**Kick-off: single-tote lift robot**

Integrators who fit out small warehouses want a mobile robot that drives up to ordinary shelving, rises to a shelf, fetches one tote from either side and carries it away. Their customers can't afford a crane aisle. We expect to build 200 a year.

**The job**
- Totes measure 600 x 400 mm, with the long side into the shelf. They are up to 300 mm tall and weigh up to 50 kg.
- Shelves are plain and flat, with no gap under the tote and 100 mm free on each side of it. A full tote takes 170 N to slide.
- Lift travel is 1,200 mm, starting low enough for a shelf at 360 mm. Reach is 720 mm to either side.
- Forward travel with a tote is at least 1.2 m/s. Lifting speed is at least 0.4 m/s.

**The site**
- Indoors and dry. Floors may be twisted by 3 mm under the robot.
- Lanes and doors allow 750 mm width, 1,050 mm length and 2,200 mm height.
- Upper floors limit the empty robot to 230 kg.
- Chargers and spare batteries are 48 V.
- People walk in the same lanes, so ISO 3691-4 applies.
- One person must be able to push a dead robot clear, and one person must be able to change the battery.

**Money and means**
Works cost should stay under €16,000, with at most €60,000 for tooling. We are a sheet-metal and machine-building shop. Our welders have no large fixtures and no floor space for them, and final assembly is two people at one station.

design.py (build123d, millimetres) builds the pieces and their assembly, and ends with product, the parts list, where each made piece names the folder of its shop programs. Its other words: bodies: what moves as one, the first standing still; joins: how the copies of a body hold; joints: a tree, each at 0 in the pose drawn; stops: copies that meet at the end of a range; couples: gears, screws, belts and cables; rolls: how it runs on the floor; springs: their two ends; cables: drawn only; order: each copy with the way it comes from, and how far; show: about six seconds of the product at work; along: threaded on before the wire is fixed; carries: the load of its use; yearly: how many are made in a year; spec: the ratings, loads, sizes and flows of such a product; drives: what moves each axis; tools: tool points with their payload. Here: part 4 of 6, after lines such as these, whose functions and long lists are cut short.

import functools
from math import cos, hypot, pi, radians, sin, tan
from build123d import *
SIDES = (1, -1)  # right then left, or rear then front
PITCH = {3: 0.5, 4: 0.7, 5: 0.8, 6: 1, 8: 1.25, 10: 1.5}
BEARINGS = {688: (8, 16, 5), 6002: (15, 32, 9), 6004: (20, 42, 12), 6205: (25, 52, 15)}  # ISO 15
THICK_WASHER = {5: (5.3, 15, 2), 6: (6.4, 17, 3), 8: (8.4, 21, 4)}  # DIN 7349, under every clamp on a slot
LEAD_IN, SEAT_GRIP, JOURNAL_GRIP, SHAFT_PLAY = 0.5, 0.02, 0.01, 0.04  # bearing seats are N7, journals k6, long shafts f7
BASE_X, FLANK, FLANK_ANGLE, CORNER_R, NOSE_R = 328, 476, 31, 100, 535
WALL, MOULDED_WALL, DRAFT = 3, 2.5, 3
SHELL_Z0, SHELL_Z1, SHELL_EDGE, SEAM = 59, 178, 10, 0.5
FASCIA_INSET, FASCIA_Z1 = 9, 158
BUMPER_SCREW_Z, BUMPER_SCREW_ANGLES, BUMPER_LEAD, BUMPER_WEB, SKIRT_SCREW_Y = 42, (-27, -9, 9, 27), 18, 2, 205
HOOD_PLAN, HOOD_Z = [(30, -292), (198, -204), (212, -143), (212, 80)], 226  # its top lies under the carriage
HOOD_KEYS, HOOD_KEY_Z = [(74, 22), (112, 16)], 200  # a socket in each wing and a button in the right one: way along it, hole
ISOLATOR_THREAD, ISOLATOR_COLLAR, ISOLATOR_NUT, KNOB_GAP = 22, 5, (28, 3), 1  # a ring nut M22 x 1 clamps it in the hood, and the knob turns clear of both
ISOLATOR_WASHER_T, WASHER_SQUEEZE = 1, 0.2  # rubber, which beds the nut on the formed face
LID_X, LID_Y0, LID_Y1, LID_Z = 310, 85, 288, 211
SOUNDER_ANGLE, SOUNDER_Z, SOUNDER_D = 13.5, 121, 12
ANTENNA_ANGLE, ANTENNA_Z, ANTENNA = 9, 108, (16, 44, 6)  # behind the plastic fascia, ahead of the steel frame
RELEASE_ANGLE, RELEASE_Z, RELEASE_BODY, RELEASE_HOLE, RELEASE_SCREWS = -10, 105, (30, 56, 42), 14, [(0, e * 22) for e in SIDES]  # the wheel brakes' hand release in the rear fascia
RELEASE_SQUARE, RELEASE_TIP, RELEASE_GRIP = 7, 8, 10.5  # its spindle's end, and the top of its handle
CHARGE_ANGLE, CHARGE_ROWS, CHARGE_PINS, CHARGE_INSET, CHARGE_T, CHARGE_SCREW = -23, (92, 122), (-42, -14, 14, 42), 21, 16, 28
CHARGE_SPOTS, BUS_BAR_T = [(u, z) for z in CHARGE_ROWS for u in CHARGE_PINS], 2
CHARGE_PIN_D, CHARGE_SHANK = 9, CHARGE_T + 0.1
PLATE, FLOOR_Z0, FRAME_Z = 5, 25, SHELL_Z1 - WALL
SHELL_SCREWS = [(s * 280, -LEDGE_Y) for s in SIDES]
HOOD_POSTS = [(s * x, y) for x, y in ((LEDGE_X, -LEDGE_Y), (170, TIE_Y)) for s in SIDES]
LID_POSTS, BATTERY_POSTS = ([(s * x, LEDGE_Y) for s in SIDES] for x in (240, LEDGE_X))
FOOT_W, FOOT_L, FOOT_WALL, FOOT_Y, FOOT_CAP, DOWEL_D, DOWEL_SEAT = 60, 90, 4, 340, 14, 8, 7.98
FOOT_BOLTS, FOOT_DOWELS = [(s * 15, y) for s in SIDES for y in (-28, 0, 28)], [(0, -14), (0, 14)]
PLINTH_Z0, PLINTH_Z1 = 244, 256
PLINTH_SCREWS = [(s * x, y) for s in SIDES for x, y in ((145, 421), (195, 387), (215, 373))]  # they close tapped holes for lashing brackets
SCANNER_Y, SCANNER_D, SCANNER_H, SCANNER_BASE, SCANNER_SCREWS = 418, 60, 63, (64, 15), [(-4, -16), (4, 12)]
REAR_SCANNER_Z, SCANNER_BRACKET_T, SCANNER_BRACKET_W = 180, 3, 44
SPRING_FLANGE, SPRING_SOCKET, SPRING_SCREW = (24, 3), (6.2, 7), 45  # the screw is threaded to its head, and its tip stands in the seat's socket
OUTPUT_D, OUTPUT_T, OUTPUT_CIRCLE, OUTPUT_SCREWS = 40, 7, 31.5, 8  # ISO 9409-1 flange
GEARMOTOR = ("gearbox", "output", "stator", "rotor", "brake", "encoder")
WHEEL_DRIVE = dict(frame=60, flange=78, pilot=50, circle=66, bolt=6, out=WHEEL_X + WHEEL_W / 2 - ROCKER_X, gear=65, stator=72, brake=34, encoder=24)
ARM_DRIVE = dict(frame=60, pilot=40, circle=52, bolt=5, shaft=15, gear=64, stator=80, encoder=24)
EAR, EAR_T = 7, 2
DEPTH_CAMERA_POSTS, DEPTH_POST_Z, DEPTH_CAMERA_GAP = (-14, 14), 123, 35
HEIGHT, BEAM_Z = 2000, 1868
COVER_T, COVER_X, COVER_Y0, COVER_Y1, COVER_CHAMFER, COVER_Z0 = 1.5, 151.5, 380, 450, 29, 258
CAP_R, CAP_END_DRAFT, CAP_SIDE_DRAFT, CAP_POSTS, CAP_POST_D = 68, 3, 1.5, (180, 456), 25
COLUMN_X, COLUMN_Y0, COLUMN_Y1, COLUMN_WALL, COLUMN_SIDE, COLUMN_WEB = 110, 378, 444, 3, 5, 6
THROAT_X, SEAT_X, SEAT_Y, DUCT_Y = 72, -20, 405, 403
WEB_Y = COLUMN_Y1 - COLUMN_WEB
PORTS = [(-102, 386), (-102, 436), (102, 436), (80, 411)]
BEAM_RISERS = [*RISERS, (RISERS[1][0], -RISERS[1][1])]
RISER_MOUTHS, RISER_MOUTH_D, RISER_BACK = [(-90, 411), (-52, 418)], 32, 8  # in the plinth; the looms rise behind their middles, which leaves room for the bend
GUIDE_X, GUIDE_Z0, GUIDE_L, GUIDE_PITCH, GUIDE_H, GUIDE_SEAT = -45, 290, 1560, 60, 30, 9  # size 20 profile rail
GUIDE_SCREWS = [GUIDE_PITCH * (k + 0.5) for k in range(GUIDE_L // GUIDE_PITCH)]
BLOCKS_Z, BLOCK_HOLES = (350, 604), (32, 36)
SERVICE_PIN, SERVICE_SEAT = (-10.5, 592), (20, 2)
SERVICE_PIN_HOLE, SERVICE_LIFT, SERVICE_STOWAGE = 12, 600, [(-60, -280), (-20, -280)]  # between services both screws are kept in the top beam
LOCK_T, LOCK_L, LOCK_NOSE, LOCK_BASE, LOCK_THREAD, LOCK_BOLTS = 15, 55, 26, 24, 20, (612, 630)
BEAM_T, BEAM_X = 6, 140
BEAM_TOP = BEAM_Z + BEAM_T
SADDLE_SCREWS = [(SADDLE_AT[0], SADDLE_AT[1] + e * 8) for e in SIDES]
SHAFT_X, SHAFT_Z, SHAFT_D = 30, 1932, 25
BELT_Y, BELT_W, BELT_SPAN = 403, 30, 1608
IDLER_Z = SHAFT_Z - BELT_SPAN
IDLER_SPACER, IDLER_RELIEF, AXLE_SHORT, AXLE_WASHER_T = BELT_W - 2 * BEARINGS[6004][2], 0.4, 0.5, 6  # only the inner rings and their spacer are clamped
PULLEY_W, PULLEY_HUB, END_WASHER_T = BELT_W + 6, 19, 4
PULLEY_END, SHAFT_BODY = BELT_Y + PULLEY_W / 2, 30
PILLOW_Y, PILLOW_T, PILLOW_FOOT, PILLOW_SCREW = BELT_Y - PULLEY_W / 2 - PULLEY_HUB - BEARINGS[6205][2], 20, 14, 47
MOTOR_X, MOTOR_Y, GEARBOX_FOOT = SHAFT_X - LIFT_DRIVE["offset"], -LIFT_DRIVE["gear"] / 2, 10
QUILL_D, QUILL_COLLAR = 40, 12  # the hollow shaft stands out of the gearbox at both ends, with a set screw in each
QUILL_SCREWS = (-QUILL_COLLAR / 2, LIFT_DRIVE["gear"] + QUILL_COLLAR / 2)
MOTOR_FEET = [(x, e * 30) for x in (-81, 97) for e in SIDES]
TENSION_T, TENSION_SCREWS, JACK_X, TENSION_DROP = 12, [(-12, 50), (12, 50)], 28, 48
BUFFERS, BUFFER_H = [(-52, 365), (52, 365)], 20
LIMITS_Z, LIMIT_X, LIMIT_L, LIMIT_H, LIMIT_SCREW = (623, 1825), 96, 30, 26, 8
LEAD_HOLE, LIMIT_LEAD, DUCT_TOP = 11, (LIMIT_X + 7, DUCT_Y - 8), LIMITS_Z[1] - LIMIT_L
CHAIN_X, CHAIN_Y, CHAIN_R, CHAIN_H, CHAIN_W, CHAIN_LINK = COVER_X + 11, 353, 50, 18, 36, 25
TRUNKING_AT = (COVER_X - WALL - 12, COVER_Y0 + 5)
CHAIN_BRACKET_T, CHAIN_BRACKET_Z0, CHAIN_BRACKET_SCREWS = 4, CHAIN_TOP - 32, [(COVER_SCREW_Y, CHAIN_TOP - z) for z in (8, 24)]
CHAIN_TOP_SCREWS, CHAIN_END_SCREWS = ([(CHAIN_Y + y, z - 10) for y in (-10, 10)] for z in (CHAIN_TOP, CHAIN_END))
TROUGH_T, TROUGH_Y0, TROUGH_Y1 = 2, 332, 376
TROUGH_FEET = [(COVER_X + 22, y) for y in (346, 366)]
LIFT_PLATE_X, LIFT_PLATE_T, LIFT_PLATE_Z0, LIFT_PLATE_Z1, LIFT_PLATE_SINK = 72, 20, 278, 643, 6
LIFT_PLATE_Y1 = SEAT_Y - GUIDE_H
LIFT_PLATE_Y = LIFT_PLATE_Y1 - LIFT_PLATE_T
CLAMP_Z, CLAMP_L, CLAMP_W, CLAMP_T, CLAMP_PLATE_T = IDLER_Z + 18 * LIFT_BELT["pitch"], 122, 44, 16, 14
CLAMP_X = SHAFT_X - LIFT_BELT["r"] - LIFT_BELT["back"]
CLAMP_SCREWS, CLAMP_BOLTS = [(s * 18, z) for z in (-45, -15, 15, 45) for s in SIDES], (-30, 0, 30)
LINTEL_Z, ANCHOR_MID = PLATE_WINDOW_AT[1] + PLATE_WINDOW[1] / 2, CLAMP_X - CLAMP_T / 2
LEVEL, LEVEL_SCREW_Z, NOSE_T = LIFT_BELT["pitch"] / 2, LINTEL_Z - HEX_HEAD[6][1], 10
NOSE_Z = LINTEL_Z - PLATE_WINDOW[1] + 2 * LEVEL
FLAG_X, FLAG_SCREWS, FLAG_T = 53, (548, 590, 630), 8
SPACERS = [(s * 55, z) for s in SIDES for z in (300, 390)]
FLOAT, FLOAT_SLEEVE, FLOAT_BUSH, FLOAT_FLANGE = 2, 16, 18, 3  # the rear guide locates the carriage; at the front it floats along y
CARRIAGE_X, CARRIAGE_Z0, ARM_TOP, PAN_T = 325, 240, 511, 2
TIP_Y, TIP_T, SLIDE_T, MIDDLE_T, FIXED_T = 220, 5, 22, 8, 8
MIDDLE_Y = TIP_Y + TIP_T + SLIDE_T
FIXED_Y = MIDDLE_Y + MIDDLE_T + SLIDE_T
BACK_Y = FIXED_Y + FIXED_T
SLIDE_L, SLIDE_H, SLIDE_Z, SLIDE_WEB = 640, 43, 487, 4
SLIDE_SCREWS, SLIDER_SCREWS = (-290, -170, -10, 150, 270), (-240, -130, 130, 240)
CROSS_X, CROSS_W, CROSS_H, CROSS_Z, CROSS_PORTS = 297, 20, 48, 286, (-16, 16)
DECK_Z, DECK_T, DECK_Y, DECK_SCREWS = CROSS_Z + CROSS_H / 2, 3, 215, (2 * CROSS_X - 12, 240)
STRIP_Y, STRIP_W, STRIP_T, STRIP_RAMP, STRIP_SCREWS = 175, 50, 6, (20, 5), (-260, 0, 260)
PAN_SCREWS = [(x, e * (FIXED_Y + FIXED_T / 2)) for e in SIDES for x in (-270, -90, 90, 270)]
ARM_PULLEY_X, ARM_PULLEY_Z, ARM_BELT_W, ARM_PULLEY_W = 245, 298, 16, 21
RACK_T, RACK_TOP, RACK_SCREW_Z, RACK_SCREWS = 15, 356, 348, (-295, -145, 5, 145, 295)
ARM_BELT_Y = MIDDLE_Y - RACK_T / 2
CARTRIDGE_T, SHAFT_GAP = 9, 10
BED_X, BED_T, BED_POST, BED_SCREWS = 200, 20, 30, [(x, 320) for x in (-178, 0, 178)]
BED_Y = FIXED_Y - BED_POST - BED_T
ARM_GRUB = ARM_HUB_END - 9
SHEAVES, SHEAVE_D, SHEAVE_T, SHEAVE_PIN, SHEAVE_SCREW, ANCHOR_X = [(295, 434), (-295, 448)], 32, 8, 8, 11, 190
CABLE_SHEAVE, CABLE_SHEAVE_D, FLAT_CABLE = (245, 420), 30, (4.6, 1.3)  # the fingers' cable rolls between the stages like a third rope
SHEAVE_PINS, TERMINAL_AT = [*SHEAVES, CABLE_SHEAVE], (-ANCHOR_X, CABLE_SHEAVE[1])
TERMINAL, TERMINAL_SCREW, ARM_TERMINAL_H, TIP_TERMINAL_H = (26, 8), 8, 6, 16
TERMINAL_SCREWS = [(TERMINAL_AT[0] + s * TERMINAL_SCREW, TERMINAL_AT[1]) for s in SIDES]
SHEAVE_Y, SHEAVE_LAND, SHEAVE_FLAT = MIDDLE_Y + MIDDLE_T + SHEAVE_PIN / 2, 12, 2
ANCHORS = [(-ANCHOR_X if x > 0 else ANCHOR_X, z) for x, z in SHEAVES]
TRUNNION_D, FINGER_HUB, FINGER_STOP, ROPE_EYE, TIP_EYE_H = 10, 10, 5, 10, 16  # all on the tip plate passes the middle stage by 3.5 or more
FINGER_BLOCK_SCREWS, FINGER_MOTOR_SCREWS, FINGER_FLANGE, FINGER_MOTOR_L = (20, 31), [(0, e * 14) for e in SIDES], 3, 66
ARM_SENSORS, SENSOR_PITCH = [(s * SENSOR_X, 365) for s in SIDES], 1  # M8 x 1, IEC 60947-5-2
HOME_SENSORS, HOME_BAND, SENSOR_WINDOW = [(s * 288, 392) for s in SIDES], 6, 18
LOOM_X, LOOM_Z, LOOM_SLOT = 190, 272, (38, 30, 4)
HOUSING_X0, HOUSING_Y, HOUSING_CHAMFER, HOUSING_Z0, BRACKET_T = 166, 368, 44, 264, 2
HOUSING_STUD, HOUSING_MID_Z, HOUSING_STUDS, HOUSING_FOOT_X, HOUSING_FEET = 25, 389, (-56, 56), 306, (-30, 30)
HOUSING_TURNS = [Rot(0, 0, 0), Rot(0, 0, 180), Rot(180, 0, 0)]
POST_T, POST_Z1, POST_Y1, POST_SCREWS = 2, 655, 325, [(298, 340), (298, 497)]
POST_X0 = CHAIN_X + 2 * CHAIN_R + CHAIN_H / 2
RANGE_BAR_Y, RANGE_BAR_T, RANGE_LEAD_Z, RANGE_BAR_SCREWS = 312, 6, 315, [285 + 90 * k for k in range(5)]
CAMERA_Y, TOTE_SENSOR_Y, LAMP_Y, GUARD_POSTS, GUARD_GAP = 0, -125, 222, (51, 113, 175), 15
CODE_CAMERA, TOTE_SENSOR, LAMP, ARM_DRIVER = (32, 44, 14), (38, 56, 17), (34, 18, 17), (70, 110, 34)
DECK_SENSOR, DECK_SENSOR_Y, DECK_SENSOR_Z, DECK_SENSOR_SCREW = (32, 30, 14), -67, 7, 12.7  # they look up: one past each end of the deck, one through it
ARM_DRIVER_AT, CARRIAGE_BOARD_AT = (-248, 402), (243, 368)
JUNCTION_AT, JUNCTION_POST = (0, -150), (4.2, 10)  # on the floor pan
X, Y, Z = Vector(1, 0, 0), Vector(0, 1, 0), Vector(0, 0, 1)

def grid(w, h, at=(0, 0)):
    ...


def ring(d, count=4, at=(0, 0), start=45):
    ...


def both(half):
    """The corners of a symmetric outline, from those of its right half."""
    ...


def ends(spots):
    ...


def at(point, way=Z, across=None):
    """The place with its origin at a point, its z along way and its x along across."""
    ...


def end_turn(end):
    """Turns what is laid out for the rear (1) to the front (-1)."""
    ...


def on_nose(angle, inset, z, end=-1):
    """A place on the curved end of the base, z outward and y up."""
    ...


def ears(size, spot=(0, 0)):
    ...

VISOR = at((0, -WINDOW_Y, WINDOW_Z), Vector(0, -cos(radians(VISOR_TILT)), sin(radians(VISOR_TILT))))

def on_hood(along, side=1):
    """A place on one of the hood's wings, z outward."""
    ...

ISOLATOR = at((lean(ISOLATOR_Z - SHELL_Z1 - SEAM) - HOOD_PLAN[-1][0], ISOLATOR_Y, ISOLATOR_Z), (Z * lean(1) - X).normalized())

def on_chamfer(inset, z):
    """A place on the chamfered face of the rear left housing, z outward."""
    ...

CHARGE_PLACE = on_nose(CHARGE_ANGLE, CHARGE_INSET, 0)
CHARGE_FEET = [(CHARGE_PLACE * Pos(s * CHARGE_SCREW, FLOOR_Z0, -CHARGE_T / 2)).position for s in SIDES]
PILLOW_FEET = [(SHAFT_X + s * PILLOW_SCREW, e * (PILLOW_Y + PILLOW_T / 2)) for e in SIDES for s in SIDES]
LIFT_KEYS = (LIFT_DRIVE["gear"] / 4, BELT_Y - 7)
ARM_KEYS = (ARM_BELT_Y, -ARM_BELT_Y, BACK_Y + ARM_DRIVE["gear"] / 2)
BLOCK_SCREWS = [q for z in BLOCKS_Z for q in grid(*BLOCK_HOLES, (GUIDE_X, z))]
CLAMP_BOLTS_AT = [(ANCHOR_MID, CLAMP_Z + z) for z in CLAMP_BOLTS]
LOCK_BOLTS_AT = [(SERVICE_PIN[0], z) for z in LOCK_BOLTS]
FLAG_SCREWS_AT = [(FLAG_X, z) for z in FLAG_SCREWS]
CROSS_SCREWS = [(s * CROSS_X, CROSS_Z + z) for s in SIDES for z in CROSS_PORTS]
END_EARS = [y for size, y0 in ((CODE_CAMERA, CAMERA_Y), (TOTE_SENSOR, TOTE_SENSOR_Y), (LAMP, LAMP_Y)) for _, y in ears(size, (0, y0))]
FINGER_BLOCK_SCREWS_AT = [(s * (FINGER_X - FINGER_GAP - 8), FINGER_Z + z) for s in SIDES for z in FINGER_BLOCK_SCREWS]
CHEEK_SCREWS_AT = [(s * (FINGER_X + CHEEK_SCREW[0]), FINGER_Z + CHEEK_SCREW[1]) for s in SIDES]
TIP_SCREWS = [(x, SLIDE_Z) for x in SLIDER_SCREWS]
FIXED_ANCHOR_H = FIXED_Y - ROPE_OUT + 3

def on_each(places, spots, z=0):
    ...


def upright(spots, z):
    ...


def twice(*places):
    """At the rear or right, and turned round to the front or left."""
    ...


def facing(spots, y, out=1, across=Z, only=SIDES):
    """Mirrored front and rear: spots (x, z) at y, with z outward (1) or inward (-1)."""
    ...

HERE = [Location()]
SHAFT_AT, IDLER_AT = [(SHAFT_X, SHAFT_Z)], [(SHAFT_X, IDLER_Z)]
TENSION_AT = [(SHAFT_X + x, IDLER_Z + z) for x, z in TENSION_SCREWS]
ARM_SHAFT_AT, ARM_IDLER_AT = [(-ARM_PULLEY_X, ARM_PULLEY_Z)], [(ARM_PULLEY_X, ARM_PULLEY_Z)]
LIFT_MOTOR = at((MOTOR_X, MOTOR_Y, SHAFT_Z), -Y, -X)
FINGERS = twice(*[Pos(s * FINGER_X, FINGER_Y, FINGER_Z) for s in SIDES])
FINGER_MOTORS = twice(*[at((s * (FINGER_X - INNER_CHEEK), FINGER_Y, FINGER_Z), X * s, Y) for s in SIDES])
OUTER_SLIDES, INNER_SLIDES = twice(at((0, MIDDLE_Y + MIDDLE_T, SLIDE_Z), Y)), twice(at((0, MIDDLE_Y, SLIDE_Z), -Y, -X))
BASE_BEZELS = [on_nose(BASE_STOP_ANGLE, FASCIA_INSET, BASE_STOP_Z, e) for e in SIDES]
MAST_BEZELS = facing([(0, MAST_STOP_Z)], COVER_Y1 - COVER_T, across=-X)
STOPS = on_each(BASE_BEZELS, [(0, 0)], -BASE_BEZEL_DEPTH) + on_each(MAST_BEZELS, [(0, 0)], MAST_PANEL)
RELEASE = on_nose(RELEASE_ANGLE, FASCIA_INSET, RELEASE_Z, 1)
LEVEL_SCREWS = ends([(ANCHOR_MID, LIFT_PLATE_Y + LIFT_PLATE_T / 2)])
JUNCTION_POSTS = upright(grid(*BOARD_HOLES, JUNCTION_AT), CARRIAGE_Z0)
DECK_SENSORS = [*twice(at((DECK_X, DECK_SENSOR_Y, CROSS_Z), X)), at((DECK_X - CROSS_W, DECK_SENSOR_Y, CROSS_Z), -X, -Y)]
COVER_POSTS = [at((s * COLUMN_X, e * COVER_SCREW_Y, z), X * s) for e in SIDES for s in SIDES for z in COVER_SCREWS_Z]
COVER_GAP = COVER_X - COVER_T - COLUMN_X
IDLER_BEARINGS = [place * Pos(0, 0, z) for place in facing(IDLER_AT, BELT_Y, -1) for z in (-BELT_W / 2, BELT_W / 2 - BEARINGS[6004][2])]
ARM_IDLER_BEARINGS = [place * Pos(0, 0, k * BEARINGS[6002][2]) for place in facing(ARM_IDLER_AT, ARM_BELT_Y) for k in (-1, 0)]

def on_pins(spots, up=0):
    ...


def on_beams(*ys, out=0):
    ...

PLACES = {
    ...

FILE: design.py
    "Skirt screw": [at((s * (BASE_X - FASCIA_INSET), e * SKIRT_SCREW_Y, BUMPER_SCREW_Z), X * s) for s in SIDES for e in SIDES],
    **dict.fromkeys(("Bumper carrier", "Bumper"), twice(end_turn(-1))),
    "Bumper screw": [on_nose(a, FASCIA_INSET - BUMPER_WEB, BUMPER_SCREW_Z, e) for e in SIDES for a in BUMPER_SCREW_ANGLES],
    "Base bezel": BASE_BEZELS,
    "Mast bezel": MAST_BEZELS,
    **dict.fromkeys(("Stop contacts", "Stop button"), STOPS),
    "Sounder": [on_nose(SOUNDER_ANGLE, FASCIA_INSET, SOUNDER_Z)],
    "Antenna": [on_nose(ANTENNA_ANGLE, FASCIA_INSET, ANTENNA_Z)],
    "Charging block": [CHARGE_PLACE],
    "Charging block screw": [at((q.X, q.Y, FLOOR_Z0), -Z) for q in CHARGE_FEET],
    "Charging pin": on_each([CHARGE_PLACE], CHARGE_SPOTS),
    "Bus bar": on_each([CHARGE_PLACE], [(0, z) for z in CHARGE_ROWS], -CHARGE_SHANK - BUS_BAR_T),
    "Pin screw": [CHARGE_PLACE * at((*q, -CHARGE_SHANK - BUS_BAR_T), -Z) for q in CHARGE_SPOTS],
    "Window": [VISOR],
    "Shell screw": upright(SHELL_SCREWS, SHELL_Z1),
    "Hood standoff": upright(HOOD_POSTS, SHELL_Z1),
    "Lid standoff": upright(LID_POSTS, SHELL_Z1),
    "Hood screw": upright(HOOD_POSTS, HOOD_Z) + upright(LID_POSTS, LID_Z),
    "Service socket": [on_hood(HOOD_KEYS[0][0])],
    "Power button": [on_hood(HOOD_KEYS[1][0])],
    "Charge socket": [on_hood(HOOD_KEYS[0][0], -1)],
    **dict.fromkeys(("Release housing", "Release spindle", "Release handle"), [RELEASE]),
    "Handle screw": [RELEASE * Pos(0, 0, RELEASE_GRIP)],
    "Release screw": on_each([RELEASE], RELEASE_SCREWS),
    **dict.fromkeys(("Isolator", "Isolator washer"), [ISOLATOR]),
    "Isolator nut": [ISOLATOR * Pos(0, 0, ISOLATOR_WASHER_T - WASHER_SQUEEZE)],
    "Isolator knob": [ISOLATOR * Pos(0, 0, KNOB_GAP)],
    "Foot dowel": upright(ends([(x, FOOT_Y + y) for x, y in FOOT_DOWELS]), PLINTH_Z0 - 10),
    "Plinth": [Pos(0, 0, PLINTH_Z0), at((0, 0, PLINTH_Z1), -Z)],
    "Plinth screw": [at((*q, PLINTH_Z0), -Z) for q in ends(PLINTH_SCREWS)],
    "Foot bolt": upright(ends([(x, FOOT_Y + y) for x, y in FOOT_BOLTS]), PLINTH_Z1),
    "Scanner": [at((0, SCANNER_Y, REAR_SCANNER_Z), -Z, -X), end_turn(-1) * Pos(0, SCANNER_Y, PLINTH_Z0)],
    "Scanner screw": upright([(x, -SCANNER_Y - y) for x, y in SCANNER_SCREWS], PLINTH_Z1),
    "Scanner bracket": HERE,
    "Scanner foot screw": [at((x, SCANNER_Y + y, REAR_SCANNER_Z - SCANNER_BRACKET_T), -Z) for x, y in SCANNER_SCREWS],
    "Scanner bracket screw": facing([(x, DEPTH_POST_Z) for x in DEPTH_CAMERA_POSTS], FOOT_Y + FOOT_L / 2 + SCANNER_BRACKET_T, only=[1]),
    "Column bolt": [at((*q, PLINTH_Z0), -Z) for q in ends(PORTS)],
    **dict.fromkeys(("Guide rail", "Rail strip"), [at((GUIDE_X, e * SEAT_Y, GUIDE_Z0), Y * -e, X * e) for e in SIDES]),
    "Guide block": [at((GUIDE_X, e * SEAT_Y, z), Y * -e, X * e) for e in SIDES for z in BLOCKS_Z],
    "Rail screw": facing([(GUIDE_X, GUIDE_Z0 + z) for z in GUIDE_SCREWS], SEAT_Y - GUIDE_SEAT, -1),
    "Top beam": [Pos(0, 0, BEAM_Z)],
    "Beam bolt": upright(ends(PORTS), BEAM_TOP),
    "Service screw": [at((*q, BEAM_Z), -Z) for q in SERVICE_STOWAGE],
    "Cable saddle": [Pos(0, 0, BEAM_TOP)],
    "Saddle screw": [at((*q, BEAM_Z), -Z) for q in SADDLE_SCREWS],
    "Buffer": upright(ends(BUFFERS), PLINTH_Z1) + [at((*q, BEAM_Z), -Z) for q in ends(BUFFERS)],
    "Cross shaft": facing(SHAFT_AT, 0),
    "Lift key": upright(ends([(SHAFT_X, y) for y in LIFT_KEYS]), SHAFT_Z),
    "Bearing block": [at((SHAFT_X, e * PILLOW_Y, SHAFT_Z), Y * -e, X * e) for e in SIDES],
    **dict.fromkeys(("Shaft bearing inner", "Shaft bearing outer"), facing(SHAFT_AT, PILLOW_Y)),
    "Block bolt": upright(PILLOW_FEET, BEAM_TOP + PILLOW_FOOT),
    "Lift pulley": facing(SHAFT_AT, BELT_Y, -1),
    "End washer": facing(SHAFT_AT, PULLEY_END),
    "End screw": facing(SHAFT_AT, PULLEY_END + END_WASHER_T),
    **dict.fromkeys([f"Lift {part}" for part in GEARMOTOR], [LIFT_MOTOR]),
    "Lift output": facing(SHAFT_AT, MOTOR_Y, only=[1]),
    "Lift set screw": [at((SHAFT_X + SHAFT_D / 2 - SHAFT_PLAY / 4 + 8, MOTOR_Y + y, SHAFT_Z), X) for y in QUILL_SCREWS],
    "Motor foot screw": upright(MOTOR_FEET, BEAM_TOP + GEARBOX_FOOT),

    "Tension block": [Pos(SHAFT_X, e * (WEB_Y - TENSION_T / 2), IDLER_Z) for e in SIDES],
    "Tension washer": facing(TENSION_AT, WEB_Y - TENSION_T, -1),
    "Tension screw": facing(TENSION_AT, WEB_Y - TENSION_T - THICK_WASHER[6][2], -1),
    "Tension nut": facing(TENSION_AT, COLUMN_Y1),
    "Jack screw": [at((SHAFT_X + JACK_X, e * (WEB_Y - TENSION_T / 2), PLINTH_Z0), -Z) for e in SIDES],
    "Lift axle": facing(IDLER_AT, WEB_Y - TENSION_T, -1),
    **dict.fromkeys(("Idler bearing inner", "Idler bearing outer"), IDLER_BEARINGS),
    "Lift idler": facing(IDLER_AT, BELT_Y, -1),
    "Idler spacer": facing(IDLER_AT, BELT_Y + IDLER_SPACER / 2, -1),
    "Lift axle washer": facing(IDLER_AT, BELT_Y - BELT_W / 2, -1),
    "Lift axle screw": facing(IDLER_AT, BELT_Y - BELT_W / 2 - AXLE_WASHER_T, -1),
    "Lift belt": facing(IDLER_AT, BELT_Y),
    "Limit sensor": [at((LIMIT_X, DUCT_Y, z), -Y) for z in LIMITS_Z],
    "Limit screw": [at((LIMIT_X, DUCT_Y - LIMIT_H, z + e * LIMIT_SCREW), -Y) for z in LIMITS_Z for e in SIDES],
    "Cover standoff": COVER_POSTS,
    "Column cover": twice(*HERE),
    "Cover screw": on_each(COVER_POSTS, [(0, 0)], COVER_GAP + COVER_T),
    "Chain bracket screw": [at((COLUMN_X + CHAIN_BRACKET_T, *q), X) for q in CHAIN_BRACKET_SCREWS],
    "Trunking": [Pos(*TRUNKING_AT, 0)],
    "Sensor duct": [Pos((THROAT_X + COLUMN_X) / 2, DUCT_Y - 5, 0)],
    "Loom grommet": upright(BEAM_RISERS, BEAM_TOP),
    "Plinth grommet": [at((*q, PLINTH_Z0), -Z) for q in RISER_MOUTHS],
    "Slot grommet": facing(both([(LOOM_X, LOOM_Z)]), FIXED_Y, -1, X),
    "Lead grommet": upright([LIMIT_LEAD], BEAM_TOP),
    "Post grommet": [at((x, RANGE_BAR_Y, RANGE_LEAD_Z), X * s) for x, s in ((POST_X0 + POST_T, 1), (CARRIAGE_X - POST_T, -1))],
    "Trough screw": upright(TROUGH_FEET, PLINTH_Z1 + TROUGH_T),
    **dict.fromkeys(("Chain fixed run", "Chain moving run"), [Pos(CHAIN_X, CHAIN_Y, 0)]),
    "Chain top screw": [at((CHAIN_X - CHAIN_H / 2 + 2, *q), X) for q in CHAIN_TOP_SCREWS],
    "Chain screw": [at((POST_X0 - 2, *q), -X) for q in CHAIN_END_SCREWS],
    "Cap post": upright(grid(*CAP_POSTS), BEAM_TOP),
    "Cap screw": [at((*q, BEAM_Z), -Z) for q in grid(*CAP_POSTS)],
    "Rear lift plate": [Pos(0, LIFT_PLATE_Y, 0)],
    "Front lift plate": [Pos(0, -LIFT_PLATE_Y, 0)],
    "Block screw": facing(BLOCK_SCREWS, LIFT_PLATE_Y + LIFT_PLATE_SINK, -1),
    "Belt anchor": [Pos(ANCHOR_MID, e * BELT_Y, CLAMP_Z) * end_turn(e) for e in SIDES],
    "Level washer": facing(CLAMP_BOLTS_AT, LIFT_PLATE_Y, -1),
    "Anchor bolt": facing(CLAMP_BOLTS_AT, LIFT_PLATE_Y - THICK_WASHER[6][2], -1),
    "Level screw": upright(LEVEL_SCREWS, LEVEL_SCREW_Z),
    "Level nut": upright(LEVEL_SCREWS, NOSE_Z + NOSE_T),
    "Lock block": [Pos(SERVICE_PIN[0], e * LIFT_PLATE_Y1, 0) * end_turn(e) for e in SIDES],
    "Lock bolt": facing(LOCK_BOLTS_AT, LIFT_PLATE_Y1 + LOCK_BASE),
    "Belt clamp": [Pos(CLAMP_X, e * BELT_Y, CLAMP_Z) for e in SIDES],
    "Clamp screw": [at((CLAMP_X + CLAMP_PLATE_T, e * BELT_Y + y, CLAMP_Z + z), X) for e in SIDES for y, z in CLAMP_SCREWS],
    "Limit flag": [Pos(FLAG_X, LIFT_PLATE_Y1 + FLAG_T / 2, 0)],
    "Flag screw": facing(FLAG_SCREWS_AT, LIFT_PLATE_Y + LIFT_PLATE_SINK, -1, only=[1]),
    "Carriage spacer": facing(SPACERS, BACK_Y, only=[1]),
    "Spacer bolt": facing(SPACERS, FIXED_Y, -1, only=[1]),
    "Float spacer": facing(SPACERS, BACK_Y + FLOAT, only=[-1]),
    "Float bush": facing(SPACERS, BACK_Y, -1, only=[-1]),
    "Float sleeve": facing(SPACERS, BACK_Y + FLOAT, -1, only=[-1]),
    "Float bolt": facing(SPACERS, FIXED_Y - FLOAT - FLOAT_FLANGE, -1, only=[-1]),
    "Rear fixed plate": [Pos(0, FIXED_Y + FIXED_T / 2, 0)],
    "Front fixed plate": [Pos(0, -FIXED_Y - FIXED_T / 2, 0)],
    "Cross beam": twice(Pos(CROSS_X, 0, CROSS_Z)),
    "Cross screw": facing(CROSS_SCREWS, BACK_Y),
    "Deck": [Pos(0, 0, DECK_Z)],
    "Deck screw": upright(grid(*DECK_SCREWS), DECK_Z + DECK_T),
    "Wear strip": twice(Pos(0, STRIP_Y, DECK_Z + DECK_T)),
    "Strip screw": upright(ends([(x, STRIP_Y) for x in STRIP_SCREWS]), DECK_Z + DECK_T + STRIP_T),
    "Floor pan": [Pos(0, 0, CARRIAGE_Z0)],
    "Pan screw": [at((*q, CARRIAGE_Z0), -Z) for q in PAN_SCREWS],
    "Junction standoff": JUNCTION_POSTS,
    "Junction board": upright([JUNCTION_AT], CARRIAGE_Z0 + JUNCTION_POST[1]),
    "Code camera": on_beams(CAMERA_Y),
    "Tote sensor": on_beams(TOTE_SENSOR_Y),
    "Camera light": on_beams(LAMP_Y),
    "Sensor screw": on_beams(*END_EARS, out=EAR_T),
    "Deck sensor": DECK_SENSORS,
    "Deck sensor screw": on_each(DECK_SENSORS, both([(DECK_SENSOR_SCREW, 0)]), DECK_SENSOR[2]),
    "Guard standoff": on_beams(*GUARD_POSTS),
    "Camera guard": on_beams(0, out=GUARD_GAP),
    "Guard screw": on_beams(*GUARD_POSTS, out=GUARD_GAP + PAN_T),
    "Bearing cartridge": facing(ARM_SHAFT_AT, FIXED_Y, -1),
    **dict.fromkeys(("Arm bearing inner", "Arm bearing outer"), facing(ARM_SHAFT_AT, FIXED_Y, -1)),
    "Gearmotor screw": facing(ring(ARM_DRIVE["circle"], at=ARM_SHAFT_AT[0]), FIXED_Y - CARTRIDGE_T, -1, only=[1]),
    "Cartridge screw": facing(ring(ARM_DRIVE["circle"], at=ARM_SHAFT_AT[0]), FIXED_Y - CARTRIDGE_T, -1, only=[-1]),
    "Arm gearmotor": facing(ARM_SHAFT_AT, BACK_Y, across=-X, only=[1]),
    "Arm quill": facing(ARM_SHAFT_AT, BACK_Y, only=[1]),
    **dict.fromkeys(("Rear arm shaft", "Front arm shaft", "Coupling"), [Pos(-ARM_PULLEY_X, 0, ARM_PULLEY_Z)]),
    "Arm key": [Pos(-ARM_PULLEY_X, y, ARM_PULLEY_Z) for y in ARM_KEYS],
    "Arm pulley": facing(ARM_SHAFT_AT, ARM_BELT_Y),
    "Arm set screw": [place * at((ARM_DRIVE["shaft"] / 2 + 10, 0, ARM_GRUB), X) for place in facing(ARM_SHAFT_AT, ARM_BELT_Y)],
    "Arm idler": facing(ARM_IDLER_AT, ARM_BELT_Y),
    **dict.fromkeys(("Arm idler bearing inner", "Arm idler bearing outer"), ARM_IDLER_BEARINGS),
    "Arm axle": facing(ARM_IDLER_AT, FIXED_Y, -1),
    "Arm axle washer": facing(ARM_IDLER_AT, ARM_BELT_Y - BEARINGS[6002][2], -1),
    "Arm axle screw": facing(ARM_IDLER_AT, ARM_BELT_Y - BEARINGS[6002][2] - 2, -1),
    "Arm slot washer": facing(ARM_IDLER_AT, BACK_Y),
    "Arm axle nut": facing(ARM_IDLER_AT, BACK_Y + THICK_WASHER[8][2]),
    "Arm belt": facing(ARM_SHAFT_AT, ARM_BELT_Y, across=X),
    "Bed standoff": facing(BED_SCREWS, FIXED_Y, -1),
    **dict.fromkeys(("Belt bed", "Belt guard"), twice(Pos(0, BED_Y, 0))),
    "Bed screw": facing(BED_SCREWS, BED_Y - PAN_T, -1),
    "Arm sensor": facing(ARM_SENSORS, BACK_Y, only=[1]),
    "Home sensor": facing(HOME_SENSORS, BACK_Y, only=[1]),
    "Arm driver": facing([ARM_DRIVER_AT], BACK_Y, across=X, only=[-1]),
    "Driver screw": facing(ears(ARM_DRIVER, ARM_DRIVER_AT), BACK_Y + EAR_T, only=[-1]),
    "Fixed anchor": twice(*facing(ANCHORS, FIXED_Y, -1, only=[1])),
    "Fixed anchor screw": twice(*facing(ANCHORS, FIXED_Y - FIXED_ANCHOR_H, -1, only=[1])),
    "Anchor washer": twice(*facing(ANCHORS, BACK_Y, only=[1])),
    "Anchor nut": twice(*facing(ANCHORS, BACK_Y + THICK_WASHER[5][2], only=[1])),
    "Arm terminal": twice(*facing([TERMINAL_AT], FIXED_Y, -1, X, [1])),
    "Arm terminal screw": twice(*facing(TERMINAL_SCREWS, FIXED_Y - ARM_TERMINAL_H, -1, only=[1])),
    "Housing bracket": [Pos(0, 0, HOUSING_MID_Z) * turn for turn in HOUSING_TURNS],
    "Bracket nut": [Pos(0, 0, HOUSING_MID_Z) * turn * on_chamfer(COVER_T + BRACKET_T, z) * Rot(180, 0, 0) for turn in HOUSING_TURNS for z in HOUSING_STUDS],
    "Bracket screw": [Pos(0, 0, HOUSING_MID_Z) * turn * at((-HOUSING_FOOT_X, BACK_Y + BRACKET_T, z), Y) for turn in HOUSING_TURNS for z in HOUSING_FEET],
    "Housing": twice(*HERE),
    "Screw cap": [Pos(0, 0, HOUSING_MID_Z) * turn * on_chamfer(0, z) for turn in HOUSING_TURNS for z in HOUSING_STUDS],
    "Housing screw": [Pos(0, 0, HOUSING_MID_Z) * turn * on_chamfer(-4, z) for turn in HOUSING_TURNS for z in HOUSING_STUDS],
    "Post nut": [at((POST_X0 + POST_T, *q), X) for q in CHAIN_END_SCREWS] + [at((CARRIAGE_X - POST_T, RANGE_BAR_Y, z), -X) for z in RANGE_BAR_SCREWS],
    "Post screw": facing(POST_SCREWS, BACK_Y + POST_T, only=[1]),
    "Range bar": [Pos(CARRIAGE_X, RANGE_BAR_Y, 0)],
    "Range bar screw": [at((CARRIAGE_X + RANGE_BAR_T, RANGE_BAR_Y, z), X) for z in RANGE_BAR_SCREWS],
    **dict.fromkeys(("Outer slide channel", "Outer slider"), OUTER_SLIDES),
    **dict.fromkeys(("Inner slide channel", "Inner slider"), INNER_SLIDES),
    "Slider screw": facing(TIP_SCREWS, BACK_Y),
    "Channel screw": on_each([place for pair in zip(OUTER_SLIDES, INNER_SLIDES) for place in pair], [(x, 0) for x in SLIDE_SCREWS], SLIDE_WEB),
    **dict.fromkeys(("Middle plate", "Rack"), twice(Pos(0, MIDDLE_Y, 0))),
    "Rack screw": twice(*[at((x, MIDDLE_Y - RACK_T, RACK_SCREW_Z), -Y) for x in RACK_SCREWS]),
    "Sheave": on_pins(SHEAVES),
    **dict.fromkeys(("Sheave bearing inner", "Sheave bearing outer"), on_pins(SHEAVES, -BEARINGS[688][2] / 2)),
    "Cable sheave": on_pins([CABLE_SHEAVE]),
    "Sheave pin": on_pins(SHEAVE_PINS),
    "Sheave screw": twice(*[at((x, SHEAVE_Y + SHEAVE_PIN / 2 - SHEAVE_FLAT, z + e * SHEAVE_SCREW), Y) for x, z in SHEAVE_PINS for e in SIDES]),
    "Tip plate": twice(Pos(0, TIP_Y, 0)),
    "Tip screw": twice(*facing(TIP_SCREWS, TIP_Y, -1, only=[1])),
    "Tip anchor": twice(*facing(ANCHORS, TIP_Y + TIP_T, only=[1])),
    "Tip anchor screw": twice(*facing(ANCHORS, TIP_Y, -1, only=[1])),
    "Tip terminal": twice(*facing([TERMINAL_AT], TIP_Y + TIP_T, 1, X, [1])),
    "Tip terminal screw": twice(*facing(TERMINAL_SCREWS, TIP_Y + TIP_T + TIP_TERMINAL_H, only=[1])),
    "Finger block": [place * end_turn(s) for place, s in zip(FINGERS, 2 * SIDES)],
    "Finger": FINGERS,
    "Finger block screw": twice(*facing(FINGER_BLOCK_SCREWS_AT, TIP_Y, -1, only=[1])),
    "Cheek screw": twice(*facing(CHEEK_SCREWS_AT, TIP_Y, -1, only=[1])),
    **dict.fromkeys(("Trunnion", "Finger motor", "Finger shaft"), FINGER_MOTORS),
    "Finger motor screw": [place * at((*q, -FINGER_FLANGE), -Z) for place in FINGER_MOTORS for q in FINGER_MOTOR_SCREWS],
    "Finger set screw": [f * at((0, 10.5, 0), Y) for f in FINGERS],
    "Finger stop": [f * at((0, FINGER_STOP, -FINGER_HUB - 8), -Z) for f in FINGERS],
}


def copies(name, piece):
    return [place * piece for place in PLACES[name]]


def names(*pieces, share=(0, 1)):
    """The copies of these pieces; share (k, n) takes the k-th of n equal lots of each."""
    k, n = share
    return [f"{p}-{i + 1}" for p in pieces for i in range(k * len(PLACES[p]) // n, (k + 1) * len(PLACES[p]) // n)]


def place_of(copy):
    piece, _, number = copy.rpartition("-")
    return PLACES[piece][int(number) - 1]


def point_on(copy, *point):
    return tuple((place_of(copy) * Pos(*point)).position)


def way_of(copy, way=Z):
    return [round(v, 4) + 0.0 for v in Vector(point_on(copy, *way)) - place_of(copy).position]


# ---------------------------------------------------------------- what is made and what is bought
STEEL, FREE_CUTTING, ACETAL = "mild steel S235", "free-cutting steel 11SMnPb30", "acetal (POM)"
ALUMINIUM, SHEET_ALUMINIUM, EXTRUDED = "aluminium 6061-T6", "aluminium 5052-H32", "aluminium 6063-T6"
SILVER, BLACK, DARK, WHITE, RUBBER = "#cfd0d3 paint", "#242426 paint", "#38383a plastic", "#eceae6 plastic", "black rubber"
ANODISED, GREY, ZINC, BLACKENED = "#d9d7d2 anodised aluminium", "#8f8b86 anodised aluminium", "zinc steel", "blackened steel"
CASTOR = "low swivel castor, wheel 65, 120 kg"
WHEEL_UNIT = "servo gearmotor 48 V 400 W, planetary wheel gearbox 20:1 with flange output for 2400 N, 1.3 N m brake with cable release, safety encoder with two outputs"
LIFT_UNIT = "servo gearmotor 48 V 750 W, flat hollow-shaft gearbox 20:1 on feet, 5 N m brake with hand release, multi-turn absolute encoder"
ARM_UNIT = "servo gearmotor 48 V 200 W, right-angle hollow-shaft gearbox 30:1 with torque limiter set to 15.2 N m, multi-turn absolute encoder"
FINGER_UNIT = "flanged servo gearmotor 20 mm, 24 V 6 W, planetary 100:1, with built-in CANopen driver and absolute encoder on its output"
GUIDE = "profile rail guide size 20, 1560 long, with two sealed blocks"
SLIDE = "two-way aluminium ball slide 43 x 22 x 640, 380 each way to its rubber end stops"
CHAIN = "cable chain 18 x 36, R50, with end links"
STOP_UNIT = "emergency stop switch 22 mm, short body, side entry, two break contacts 24 V 2 A"
ISOLATOR_UNIT = "lockable rotary battery isolator 60 V 100 A, 22 hole"
RELEASE_UNIT = "latching quarter-turn brake release for two Bowden cables, with a break contact 24 V 2 A"


def made(folder, material, finish, **more):
    return {"folder": folder, "material": material, "finish": finish, **more}


def bought(name, grams, finish, material="steel", threads=()):
    return {"bought": name, "grams": grams, "finish": finish, "material": material, "threads": list(threads)}


def thread(d, start, end, male=False, pitch=None):
    return {"male": male, "d": d, "pitch": pitch or PITCH[d], "from": start, "to": end}


def taps(d, spots, z0, z1):
    return [thread(d, (*q, z0), (*q, z1)) for q in spots]


def stud(d, length):
    return [thread(d, (0, 0, 0), (0, 0, -length), True)]


def standoff(d, length, tail):
    threads = stud(d, tail) + taps(d, [(0, 0)], length, length - min(length - 1, 12))
    return bought(f"hexagon spacer M{d} x {length}, male-female", round(length * (0.2 if d == 3 else 0.65)), ZINC, threads=threads)


SLIDER_TAPS = taps(5, [(x, 0) for x in SLIDER_SCREWS], SLIDE_T, 7)
SENSOR_BARREL = [thread(8, (0, 0, 0), (0, 0, 2 - FIXED_T - SLIDE_T), True, SENSOR_PITCH)]


PIECES = {
    "Floor plate": made("floor_plate", STEEL, BLACK),
    "Side rail": made("side_rail", STEEL, BLACK),
    "Cross rib": made("cross_rib", STEEL, BLACK),
    "Tie bar": made("tie_bar", STEEL, BLACK),
    "Castor bridge": made("castor_bridge", STEEL, BLACK),
    "Bay wall": made("bay_wall", STEEL, BLACK),
    "Mast foot": made("mast_foot", STEEL, BLACK),
    "Foot cap": made("foot_cap", STEEL, BLACK),
    "Keel": made("keel", STEEL, BLACK),
    "Gusset": made("gusset", STEEL, BLACK),
    "Bumper rail": made("bumper_rail", STEEL, BLACK),
    "Castor plate": bought(CASTOR, 220, ZINC),
    "Castor fork": bought(CASTOR, 200, ZINC),
    "Castor wheel": bought(CASTOR, 130, DARK, "PA6"),
    "Castor screw": {"bought": "ISO4762 M6x10"},
    "Rocker": made("rocker", STEEL, BLACKENED),
    "Castor pad": made("castor_pad", STEEL, BLACKENED),
    "Pivot bush": made("pivot_bush", "phosphor bronze", "bronze"),
    "Pivot lug": made("pivot_lug", STEEL, BLACKENED),
    "Lug screw": {"bought": "ISO10642 M6x16"},
    "Pivot pin": made("pivot_pin", "steel C45", BLACKENED),
    "Pivot clip": {"bought": "DIN6799 12"},
    "Rocker stop": bought("urethane buffer 24 x 25, M6 stud", 20, DARK, "TPU", stud(6, PLATE)),
    "Rocker spring": made("rocker_spring", "spring steel", BLACKENED),
    "Spring seat": made("spring_seat", FREE_CUTTING, BLACKENED),
    "Spring screw": {"bought": f"ISO10642 M6x{SPRING_SCREW}", "finish": BLACKENED},
    "Spring nut": {"bought": "ISO4032 M6", "finish": BLACKENED},
    "Wheel gearbox": bought(WHEEL_UNIT, 950, "steel", threads=taps(6, ring(WHEEL_DRIVE["circle"]), 0, -10)),
    "Wheel output": bought(WHEEL_UNIT, 550, "steel", threads=taps(5, ring(OUTPUT_CIRCLE, OUTPUT_SCREWS), WHEEL_DRIVE["out"], WHEEL_DRIVE["out"] - 6.5)),
    "Wheel stator": bought(WHEEL_UNIT, 900, BLACK),
    "Wheel rotor": bought(WHEEL_UNIT, 380, "steel"),
    "Wheel brake": bought(WHEEL_UNIT, 420, BLACKENED),
    "Wheel encoder": bought(WHEEL_UNIT, 90, DARK),
    "Gearbox screw": {"bought": "ISO4762 M6x20"},
    "Wheel hub": made("wheel_hub", ALUMINIUM, "aluminium"),
    "Tyre": made("tyre", "TPU", RUBBER),
    "Hub screw": {"bought": "ISO4762 M5x16"},
    "Wheel disc": made("wheel_disc", "ABS", DARK),
    "Disc screw": {"bought": "ISO10642 M4x10", "finish": BLACKENED},
    "Arch standoff": standoff(5, 35, 5),
    "Wheel arch": made("wheel_arch", "ASA", DARK),
    "Arch screw": {"bought": "ISO7380 M5x10"},
    "Plate standoff": standoff(5, 8, 5),
    "Electronics plate": made("electronics_plate", SHEET_ALUMINIUM, "aluminium"),
    "Plate screw": {"bought": "ISO7380 M5x10"},
    "Servo driver": bought("servo driver 48 V, 20 A, 50 A peak, CANopen, with safe torque off and brake output", 480, DARK, "aluminium"),
    "Computer": bought("fanless navigation and motion computer 24 V 30 W with Wi-Fi, CAN and inertial unit", 950, "aluminium", "aluminium"),
    "Safety controller": bought("two-channel safety controller 24 V 5 W, PL d, with two encoder inputs, speed monitor and short-proof 2 A outputs", 400, "#e0b400 plastic", "PC"),
    "Converter": bought("DC-DC converter 48 V to 24 V, 240 W", 260, "aluminium", "aluminium"),
    "Contactor": bought("DC contactor 48 V 100 A, 24 V coil with suppressor, mirror contact", 210, DARK, "PA6-GF30"),
    "Braking resistor": bought("braking resistor 6.8 ohm, 50 W, aluminium clad", 90, "aluminium", "aluminium"),
    "Floor camera standoff": standoff(4, 70, 5),
    "Floor camera": bought("floor code camera 24 V 4 W with ring light, reading distance 100", 200, DARK, "aluminium"),
    "Unit screw": {"bought": "ISO7380 M4x6"},
    "Board standoff": standoff(3, 10, 4),
    "Fuse board": made("fuse_board", "FR4", "green plastic"),
    "Node board": made("node_board", "FR4", "green plastic"),
    "Board screw": {"bought": "ISO7380 M3x6"},
    "Battery": bought("LiFePO4 battery pack 48 V 24 Ah with BMS protection, thermistor, shunt, main fuse and on-off input", 12500, "#2d4f86 paint"),
    "Clamp standoff": standoff(5, 15, 5),
    "Battery clamp": made("battery_clamp", STEEL, ZINC),
    "Hold-down screw": {"bought": "ISO7380 M5x10"},
    "Camera standoff": standoff(4, 35, 5),
    "Depth camera": bought("obstacle depth camera 5 V 3 W", 80, DARK, "aluminium"),
    "Camera screw": {"bought": "ISO7380 M4x8"},
    "Front fascia": made("front_fascia", "ABS", DARK),
    "Rear fascia": made("rear_fascia", "ABS", DARK),
    "Skirt screw": {"bought": "ISO7380 M4x8", "finish": BLACKENED},
    "Bumper carrier": bought("aluminium C-rail 22 x 8 for the safety edge, supplied formed and drilled", 150, "aluminium", "aluminium"),
    "Bumper": bought("ribbed safety edge 33 x 16 with a clip-in foot and sealed ends", 300, RUBBER, "rubber EPDM"),
    "Bumper screw": {"bought": "ISO7380 M4x10", "finish": BLACKENED},
    "Base bezel": made("base_bezel", "ABS", DARK),
    "Mast bezel": made("mast_bezel", "ABS", DARK),
    "Stop contacts": bought(STOP_UNIT, 20, DARK, "PA6"),
    "Stop button": bought(STOP_UNIT, 15, "#e0202c plastic", "PA6"),
    "Sounder": bought("warning sounder 24 V 0.5 W", 10, "black plastic", "ABS"),
    "Antenna": bought("adhesive dipole antenna 2.4 and 5 GHz, with coaxial lead and RP-SMA plug", 12, "black plastic", "ABS"),
    "Charging block": made("charging_block", ACETAL, "black plastic"),
    "Charging block screw": {"bought": "ISO10642 M5x20"},
    "Charging pin": made("charging_pin", "brass C360", "nickel"),
    "Bus bar": made("bus_bar", "copper", "copper"),
    "Pin screw": {"bought": "ISO7380 M5x10"},
    "Front shell": made("front_shell", "ABS", SILVER),
    "Right rear shell": made("right_rear_shell", "ABS", SILVER),
    "Left rear shell": made("left_rear_shell", "ABS", SILVER),
    "Window": made("window", "acrylic", "#34363a plastic"),
    "Shell screw": {"bought": "ISO7380 M5x8"},
    "Hood standoff": standoff(5, 45, 8),
    "Lid standoff": standoff(5, 30, 8),
    "Hood": made("hood", "ABS", DARK),
    "Battery lid": made("battery_lid", "ABS", DARK),
    "Hood screw": {"bought": "ISO7380 M5x10", "finish": BLACKENED},
    "Service socket": bought("push-in panel Ethernet socket, 22 hole", 18, WHITE, "PA6"),
    "Power button": bought("push-in latching power switch 60 V 1 A, 16 hole", 10, WHITE, "PA6"),
    "Charge socket": bought("push-in panel socket 60 V 20 A, 22 hole", 20, DARK, "PA6"),
    "Release housing": bought(RELEASE_UNIT, 120, DARK, "aluminium", taps(4, RELEASE_SCREWS, -WALL, -12)),
    "Release spindle": bought(RELEASE_UNIT, 30, ZINC, threads=taps(4, [(0, 0)], RELEASE_TIP, -3)),
    "Release handle": bought("wing handle 56 with a 7 square socket", 18, "#e0b400 paint", "aluminium"),
    "Handle screw": {"bought": "ISO7380 M4x10", "finish": BLACKENED},
    "Release screw": {"bought": "ISO7380 M4x10", "finish": BLACKENED},
    "Isolator": bought(ISOLATOR_UNIT, 110, DARK, "PA6-GF30", [thread(ISOLATOR_THREAD, (0, 0, -WALL), (0, 0, ISOLATOR_COLLAR), True, 1)]),
    "Isolator washer": bought(ISOLATOR_UNIT, 0.3, RUBBER, "rubber EPDM"),
    "Isolator nut": bought(ISOLATOR_UNIT, 5, ZINC, threads=[thread(ISOLATOR_THREAD, (0, 0, 0), (0, 0, ISOLATOR_NUT[1]), pitch=1)]),
    "Isolator knob": bought(ISOLATOR_UNIT, 12, "#e0202c plastic", "PA6"),
    "Foot dowel": {"bought": "ISO2338 8x20"},
    "Plinth": made("plinth", ALUMINIUM, BLACK),
    "Plinth screw": {"bought": "ISO7380 M5x10", "finish": ZINC},
    "Foot bolt": {"bought": "ISO4762 M10x25", "finish": BLACKENED},
    "Scanner": bought("safety laser scanner 24 V 4 W, 270 degrees", 230, "black plastic", "aluminium", taps(4, both(SCANNER_SCREWS), 0, -10)),
    "Scanner screw": {"bought": "ISO4762 M4x20"},
    "Scanner bracket": made("scanner_bracket", STEEL, BLACKENED),
    "Scanner foot screw": {"bought": "ISO7380 M4x10"},
    "Scanner bracket screw": {"bought": "ISO7380 M4x8"},
    "Rear column": made("rear_column", EXTRUDED, ANODISED),
    "Front column": made("front_column", EXTRUDED, ANODISED),
    "Column bolt": {"bought": "ISO7380 M8x30", "finish": BLACKENED},
    "Guide rail": bought(GUIDE, 3400, "steel"),
    "Guide block": bought(GUIDE, 300, "steel", threads=taps(5, grid(*BLOCK_HOLES), GUIDE_H, GUIDE_H - 7)),
    "Rail screw": {"bought": "ISO4762 M5x16"},
    "Rail strip": bought("self-adhesive cover strip for a size 20 rail", 50, "stainless steel", "stainless steel 304"),
    "Top beam": made("top_beam", SHEET_ALUMINIUM, ANODISED),
    "Beam bolt": {"bought": "ISO4762 M8x25"},
    "Service screw": {"bought": "ISO4017 M10x90", "finish": ZINC},
    "Cable saddle": bought("cable tie saddle with two M4 inserts", 5, DARK, "PA6", taps(4, SADDLE_SCREWS, 0, 8)),
    "Saddle screw": {"bought": "ISO4762 M4x12", "finish": BLACKENED},
    "Buffer": bought("urethane buffer 24 x 20, 85 Shore A, 450 N/mm, M6 stud", 16, RUBBER, "TPU", stud(6, BEAM_T)),
    "Cross shaft": made("cross_shaft", "steel C45", "steel"),

    "Lift key": bought("parallel key DIN 6885 A 8x7x36", 15, "steel"),
    "Bearing block": made("bearing_block", ALUMINIUM, "aluminium"),
    "Shaft bearing inner": {"bought": "BEARING 6205"},
    "Shaft bearing outer": {"bought": "BEARING 6205"},
    "Block bolt": {"bought": "ISO4762 M6x20"},
    "Lift pulley": bought("timing pulley 24-8M-30, bore 25 with keyway", 260, "aluminium", "aluminium"),
    "End washer": made("end_washer", STEEL, ZINC),
    "End screw": {"bought": "ISO10642 M5x16"},
    "Lift gearbox": bought(LIFT_UNIT, 2600, "aluminium", "aluminium"),
    "Lift output": bought(LIFT_UNIT, 1750, "steel", threads=[thread(6, (0, QUILL_D / 2, z), (0, SHAFT_D / 2, z)) for z in QUILL_SCREWS]),
    "Lift set screw": {"bought": "ISO4026 M6x8"},
    "Lift stator": bought(LIFT_UNIT, 1800, BLACK),
    "Lift rotor": bought(LIFT_UNIT, 800, "steel"),
    "Lift brake": bought(LIFT_UNIT, 700, BLACKENED),
    "Lift encoder": bought(LIFT_UNIT, 130, DARK),
    "Motor foot screw": {"bought": "ISO4762 M6x16"},
    "Tension block": made("tension_block", ALUMINIUM, "aluminium"),
    "Tension washer": bought("thick washer DIN 7349 6.4", 5, ZINC),
    "Tension screw": {"bought": "ISO4762 M6x25"},
    "Tension nut": {"bought": "CLINCH M6"},
    "Jack screw": {"bought": "ISO7380 M6x45", "finish": BLACKENED},
    "Lift axle": made("lift_axle", FREE_CUTTING, BLACKENED),
    "Idler bearing inner": {"bought": "BEARING 6004"},
    "Idler bearing outer": {"bought": "BEARING 6004"},
    "Lift idler": made("lift_idler", ALUMINIUM, "aluminium"),
    "Idler spacer": made("idler_spacer", FREE_CUTTING, BLACKENED),
    "Lift axle washer": made("lift_axle_washer", FREE_CUTTING, BLACKENED),
    "Lift axle screw": {"bought": "ISO7380 M8x55"},
    "Lift belt": bought("steel-cord timing belt HTD 8M-30, 3408 long, joined in its clamp", 650, WHITE, "TPU"),
    "Limit sensor": bought("inductive safety block sensor 24 V 0.7 W, range 8, two safe outputs, PL d", 40, "black plastic", "PBT-GF30"),
    "Limit screw": {"bought": "ISO4762 M3x30"},
    "Cover standoff": standoff(5, 40, 5),
    "Column cover": made("column_cover", SHEET_ALUMINIUM, SILVER, inside=BLACK),
    "Cover screw": {"bought": "ISO7380 M5x10", "finish": ZINC},
    "Trunking": bought("self-adhesive cable trunking 22 x 10", 45, SILVER, "PVC"),
    "Sensor duct": bought("self-adhesive cable trunking 35 x 10", 150, "black plastic", "PVC"),
    "Loom grommet": bought("split rubber grommet for a 26 hole", 2, RUBBER, "rubber"),
    "Plinth grommet": bought("split rubber grommet for a 32 hole", 2, RUBBER, "rubber"),
    "Slot grommet": bought("split rubber grommet for a 38 x 30 slot, 8 long", 3, RUBBER, "rubber"),
    "Lead grommet": bought("split rubber grommet for an 11 hole, 6 long", 1, RUBBER, "rubber"),
    "Post grommet": bought("split rubber grommet for an 11 hole, 2 long", 1, RUBBER, "rubber"),
    "Chain bracket": made("chain_bracket", STEEL, BLACKENED),
    "Chain bracket screw": {"bought": "ISO7380 M5x10"},
    "Chain trough": made("chain_trough", "stainless steel 304", "stainless steel"),
    "Trough screw": {"bought": "ISO7380 M5x10"},
    "Chain fixed run": bought(CHAIN, 260, "black plastic", "PA6-GF30"),
    "Chain moving run": bought(CHAIN, 90, "black plastic", "PA6-GF30"),
    "Chain top screw": {"bought": "ISO10642 M3x8"},
    "Chain screw": {"bought": "ISO7380 M4x6"},
    "Top cap": made("top_cap", "ABS", SILVER),
    "Cap post": made("cap_post", "ABS", WHITE),
    "Cap screw": {"bought": "ISO7380 M5x16", "finish": BLACKENED},
    "Rear lift plate": made("rear_lift_plate", ALUMINIUM, ANODISED),
    "Front lift plate": made("front_lift_plate", ALUMINIUM, ANODISED),
    "Block screw": {"bought": "ISO4762 M5x20", "finish": BLACKENED},
    "Belt anchor": made("belt_anchor", ALUMINIUM, "aluminium"),
    "Level washer": bought("thick washer DIN 7349 6.4", 5, ZINC),
    "Anchor bolt": {"bought": "ISO4762 M6x35"},
    "Level screw": {"bought": "ISO4017 M6x35", "finish": BLACKENED},
    "Level nut": {"bought": "ISO4032 M6"},
    "Lock block": made("lock_block", ALUMINIUM, "aluminium"),
    "Lock bolt": {"bought": "ISO4762 M6x35"},
    "Belt clamp": bought("toothed clamp bar HTD 8M for a 30 belt, supplied cut to 122 and drilled", 160, "aluminium", "aluminium"),
    "Clamp screw": {"bought": "ISO4762 M4x25"},
    "Limit flag": made("limit_flag", STEEL, ZINC),
    "Flag screw": {"bought": "ISO4762 M5x20"},
    "Carriage spacer": made("carriage_spacer", ALUMINIUM, "aluminium"),
    "Spacer bolt": {"bought": "ISO4762 M8x90"},
    "Float spacer": made("float_spacer", ALUMINIUM, "aluminium"),
    "Float bush": bought("polymer plain bush 16 x 18 x 8", 1, DARK, "PA6"),
    "Float sleeve": made("float_sleeve", FREE_CUTTING, BLACKENED),
    "Float bolt": {"bought": "ISO4762 M8x100"},
    "Rear fixed plate": made("rear_fixed_plate", ALUMINIUM, GREY),
    "Front fixed plate": made("front_fixed_plate", ALUMINIUM, GREY),
    "Cross beam": made("cross_beam", EXTRUDED, ANODISED),
    "Cross screw": {"bought": "ISO4762 M6x20"},
    "Deck": made("deck", "stainless steel 304", "stainless steel"),
    "Deck screw": {"bought": "ISO7380 M4x8"},
    "Wear strip": made("wear_strip", ACETAL, "#8d8a86 plastic"),
    "Strip screw": {"bought": "ISO10642 M3x10"},
    "Floor pan": made("floor_pan", SHEET_ALUMINIUM, GREY),
    "Pan screw": {"bought": "ISO7380 M4x10"},
    "Junction standoff": {"bought": "STANDOFF M3x10"},
    "Junction board": made("junction_board", "FR4", "green plastic"),
    "Code camera": bought("shelf code camera 24 V 3 W", 60, DARK, "aluminium"),
    "Tote sensor": bought("shelf pose sensor 24 V 2 W, 70 degree field, CAN", 60, "black plastic", "ABS"),
    "Camera light": bought("LED camera light 24 V 1 W", 20, WHITE, "PC"),
    "Sensor screw": {"bought": "ISO7380 M4x6"},
    "Deck sensor": bought("photoelectric sensor 24 V 0.5 W with background suppression, PNP", 15, "black plastic", "PBT-GF30"),
    "Deck sensor screw": {"bought": "ISO4762 M3x20"},
    "Guard standoff": standoff(5, 15, 5),
    "Camera guard": made("camera_guard", SHEET_ALUMINIUM, ANODISED),
    "Guard screw": {"bought": "ISO7380 M5x10"},
    "Bearing cartridge": made("bearing_cartridge", ALUMINIUM, "aluminium"),
    "Arm bearing inner": {"bought": "BEARING 6002"},
    "Arm bearing outer": {"bought": "BEARING 6002"},
    "Gearmotor screw": {"bought": "ISO10642 M5x25"},
    "Cartridge screw": {"bought": "ISO10642 M5x16"},
    "Arm gearmotor": bought(ARM_UNIT, 1900, BLACK, threads=taps(5, ring(ARM_DRIVE["circle"]), 0, 12)),
    "Arm quill": bought(ARM_UNIT, 320, "steel"),
    "Rear arm shaft": made("rear_arm_shaft", "steel C45", "steel"),
    "Front arm shaft": made("front_arm_shaft", "steel C45", "steel"),
    "Coupling": bought("rigid clamp coupling 15 x 34 x 50, with its screws", 270, BLACKENED),
    "Arm key": bought("parallel key DIN 6885 A 5x5x18", 3, "steel"),
    "Arm pulley": bought("timing pulley 22-T10-16 without flanges, bore 15 with keyway", 210, "aluminium", "aluminium", [thread(5, (17.5, 0, ARM_GRUB), (9.8, 0, ARM_GRUB))]),
    "Arm set screw": {"bought": "ISO4026 M5x10"},
    "Arm idler": bought("toothed idler 22-T10-16, bore 32", 150, "aluminium", "aluminium"),
    "Arm idler bearing inner": {"bought": "BEARING 6002"},
    "Arm idler bearing outer": {"bought": "BEARING 6002"},
    "Arm axle": made("arm_axle", FREE_CUTTING, BLACKENED),
    "Arm axle washer": bought("large washer 8.4 x 20 x 2", 4, ZINC),
    "Arm axle screw": {"bought": "ISO4762 M8x70"},
    "Arm slot washer": bought("thick washer DIN 7349 8.4", 9, ZINC),
    "Arm axle nut": {"bought": "ISO4032 M8"},
    "Arm belt": bought("double-sided timing belt 16 DT10-1200", 110, "#6b6966 plastic", "TPU"),
    "Bed standoff": standoff(5, 30, 8),
    "Belt bed": made("belt_bed", ACETAL, "#8d8a86 plastic"),
    "Belt guard": made("belt_guard", SHEET_ALUMINIUM, GREY),
    "Bed screw": {"bought": "ISO7380 M5x30"},
    "Arm sensor": bought("inductive barrel sensor M8 x 1, 24 V 0.3 W, PNP, range 4 on all metals", 18, "nickel", threads=SENSOR_BARREL),
    "Home sensor": bought("inductive safety barrel sensor M8 x 1, 24 V 0.5 W, two safe outputs, PL d", 18, "nickel", threads=SENSOR_BARREL),
    "Arm driver": bought("servo driver 48 V, 8 A, 20 A peak, CANopen, with safe torque off", 280, DARK, "aluminium"),
    "Driver screw": {"bought": "ISO7380 M4x8"},
    "Fixed anchor": made("fixed_anchor", FREE_CUTTING, BLACKENED),
    "Fixed anchor screw": {"bought": "ISO7380 M5x25"},
    "Anchor washer": bought("thick washer DIN 7349 5.3", 2, ZINC),
    "Anchor nut": {"bought": "ISO7040 M5"},
    "Arm terminal": bought("4-pole terminal for flat cable, 6 high", 3, DARK, "PA6"),
    "Arm terminal screw": {"bought": "ISO10642 M3x12"},
    "Housing bracket": made("housing_bracket", "steel DC01", ZINC),
    "Bracket nut": {"bought": "CLINCH M5"},
    "Bracket screw": {"bought": "ISO7380 M5x10"},
    "Housing": made("housing", SHEET_ALUMINIUM, SILVER),
    "Mirrored housing": made("mirrored_housing", SHEET_ALUMINIUM, SILVER),
    "Screw cap": made("screw_cap", ALUMINIUM, ANODISED),
    "Housing screw": {"bought": "ISO10642 M5x10", "finish": "stainless steel"},
    "Post": made("post", SHEET_ALUMINIUM, SILVER),
    "Post nut": {"bought": "CLINCH M4"},
    "Post screw": {"bought": "ISO7380 M5x8"},
    "Range bar": bought("shelf clearance range bar 24 V 2 W, 384 long, CAN", 120, ANODISED, "aluminium"),
    "Range bar screw": {"bought": "ISO7380 M4x10", "finish": BLACKENED},
    "Outer slide channel": bought(SLIDE, 600, GREY, "aluminium"),
    "Outer slider": bought(SLIDE, 700, ANODISED, "aluminium", SLIDER_TAPS),
    "Inner slide channel": bought(SLIDE, 600, GREY, "aluminium"),
    "Inner slider": bought(SLIDE, 700, ANODISED, "aluminium", SLIDER_TAPS),
    "Slider screw": {"bought": "ISO4762 M5x20"},
    "Channel screw": {"bought": "ISO10642 M5x10"},
    "Middle plate": made("middle_plate", ALUMINIUM, GREY),
    "Rack": made("rack", ACETAL, "#8d8a86 plastic"),
    "Rack screw": {"bought": "ISO7380 M4x20"},
    "Sheave": made("sheave", ACETAL, WHITE),
    "Sheave bearing inner": {"bought": "BEARING 688"},
    "Sheave bearing outer": {"bought": "BEARING 688"},
    "Cable sheave": made("cable_sheave", ACETAL, WHITE),
    "Sheave pin": made("sheave_pin", "hardened shaft steel", "steel"),
    "Sheave screw": {"bought": "ISO4762 M3x12"},
    "Tip plate": made("tip_plate", ALUMINIUM, GREY),
    "Tip screw": {"bought": "ISO10642 M5x16"},
    "Tip anchor": made("tip_anchor", ALUMINIUM, "aluminium"),
    "Tip anchor screw": {"bought": "ISO10642 M5x20"},
    "Tip terminal": bought("4-pole terminal for flat cable, 16 high, with spring take-up", 6, DARK, "PA6"),
    "Tip terminal screw": {"bought": "ISO10642 M3x20"},
    "Finger block": made("finger_block", ALUMINIUM, ANODISED),
    "Finger block screw": {"bought": "ISO10642 M4x16"},
    "Cheek screw": {"bought": "ISO10642 M3x10"},
    "Finger": made("finger", "steel C45", BLACKENED),
    "Trunnion": made("trunnion", "phosphor bronze", "bronze"),
    "Finger motor": bought(FINGER_UNIT, 95, "steel"),
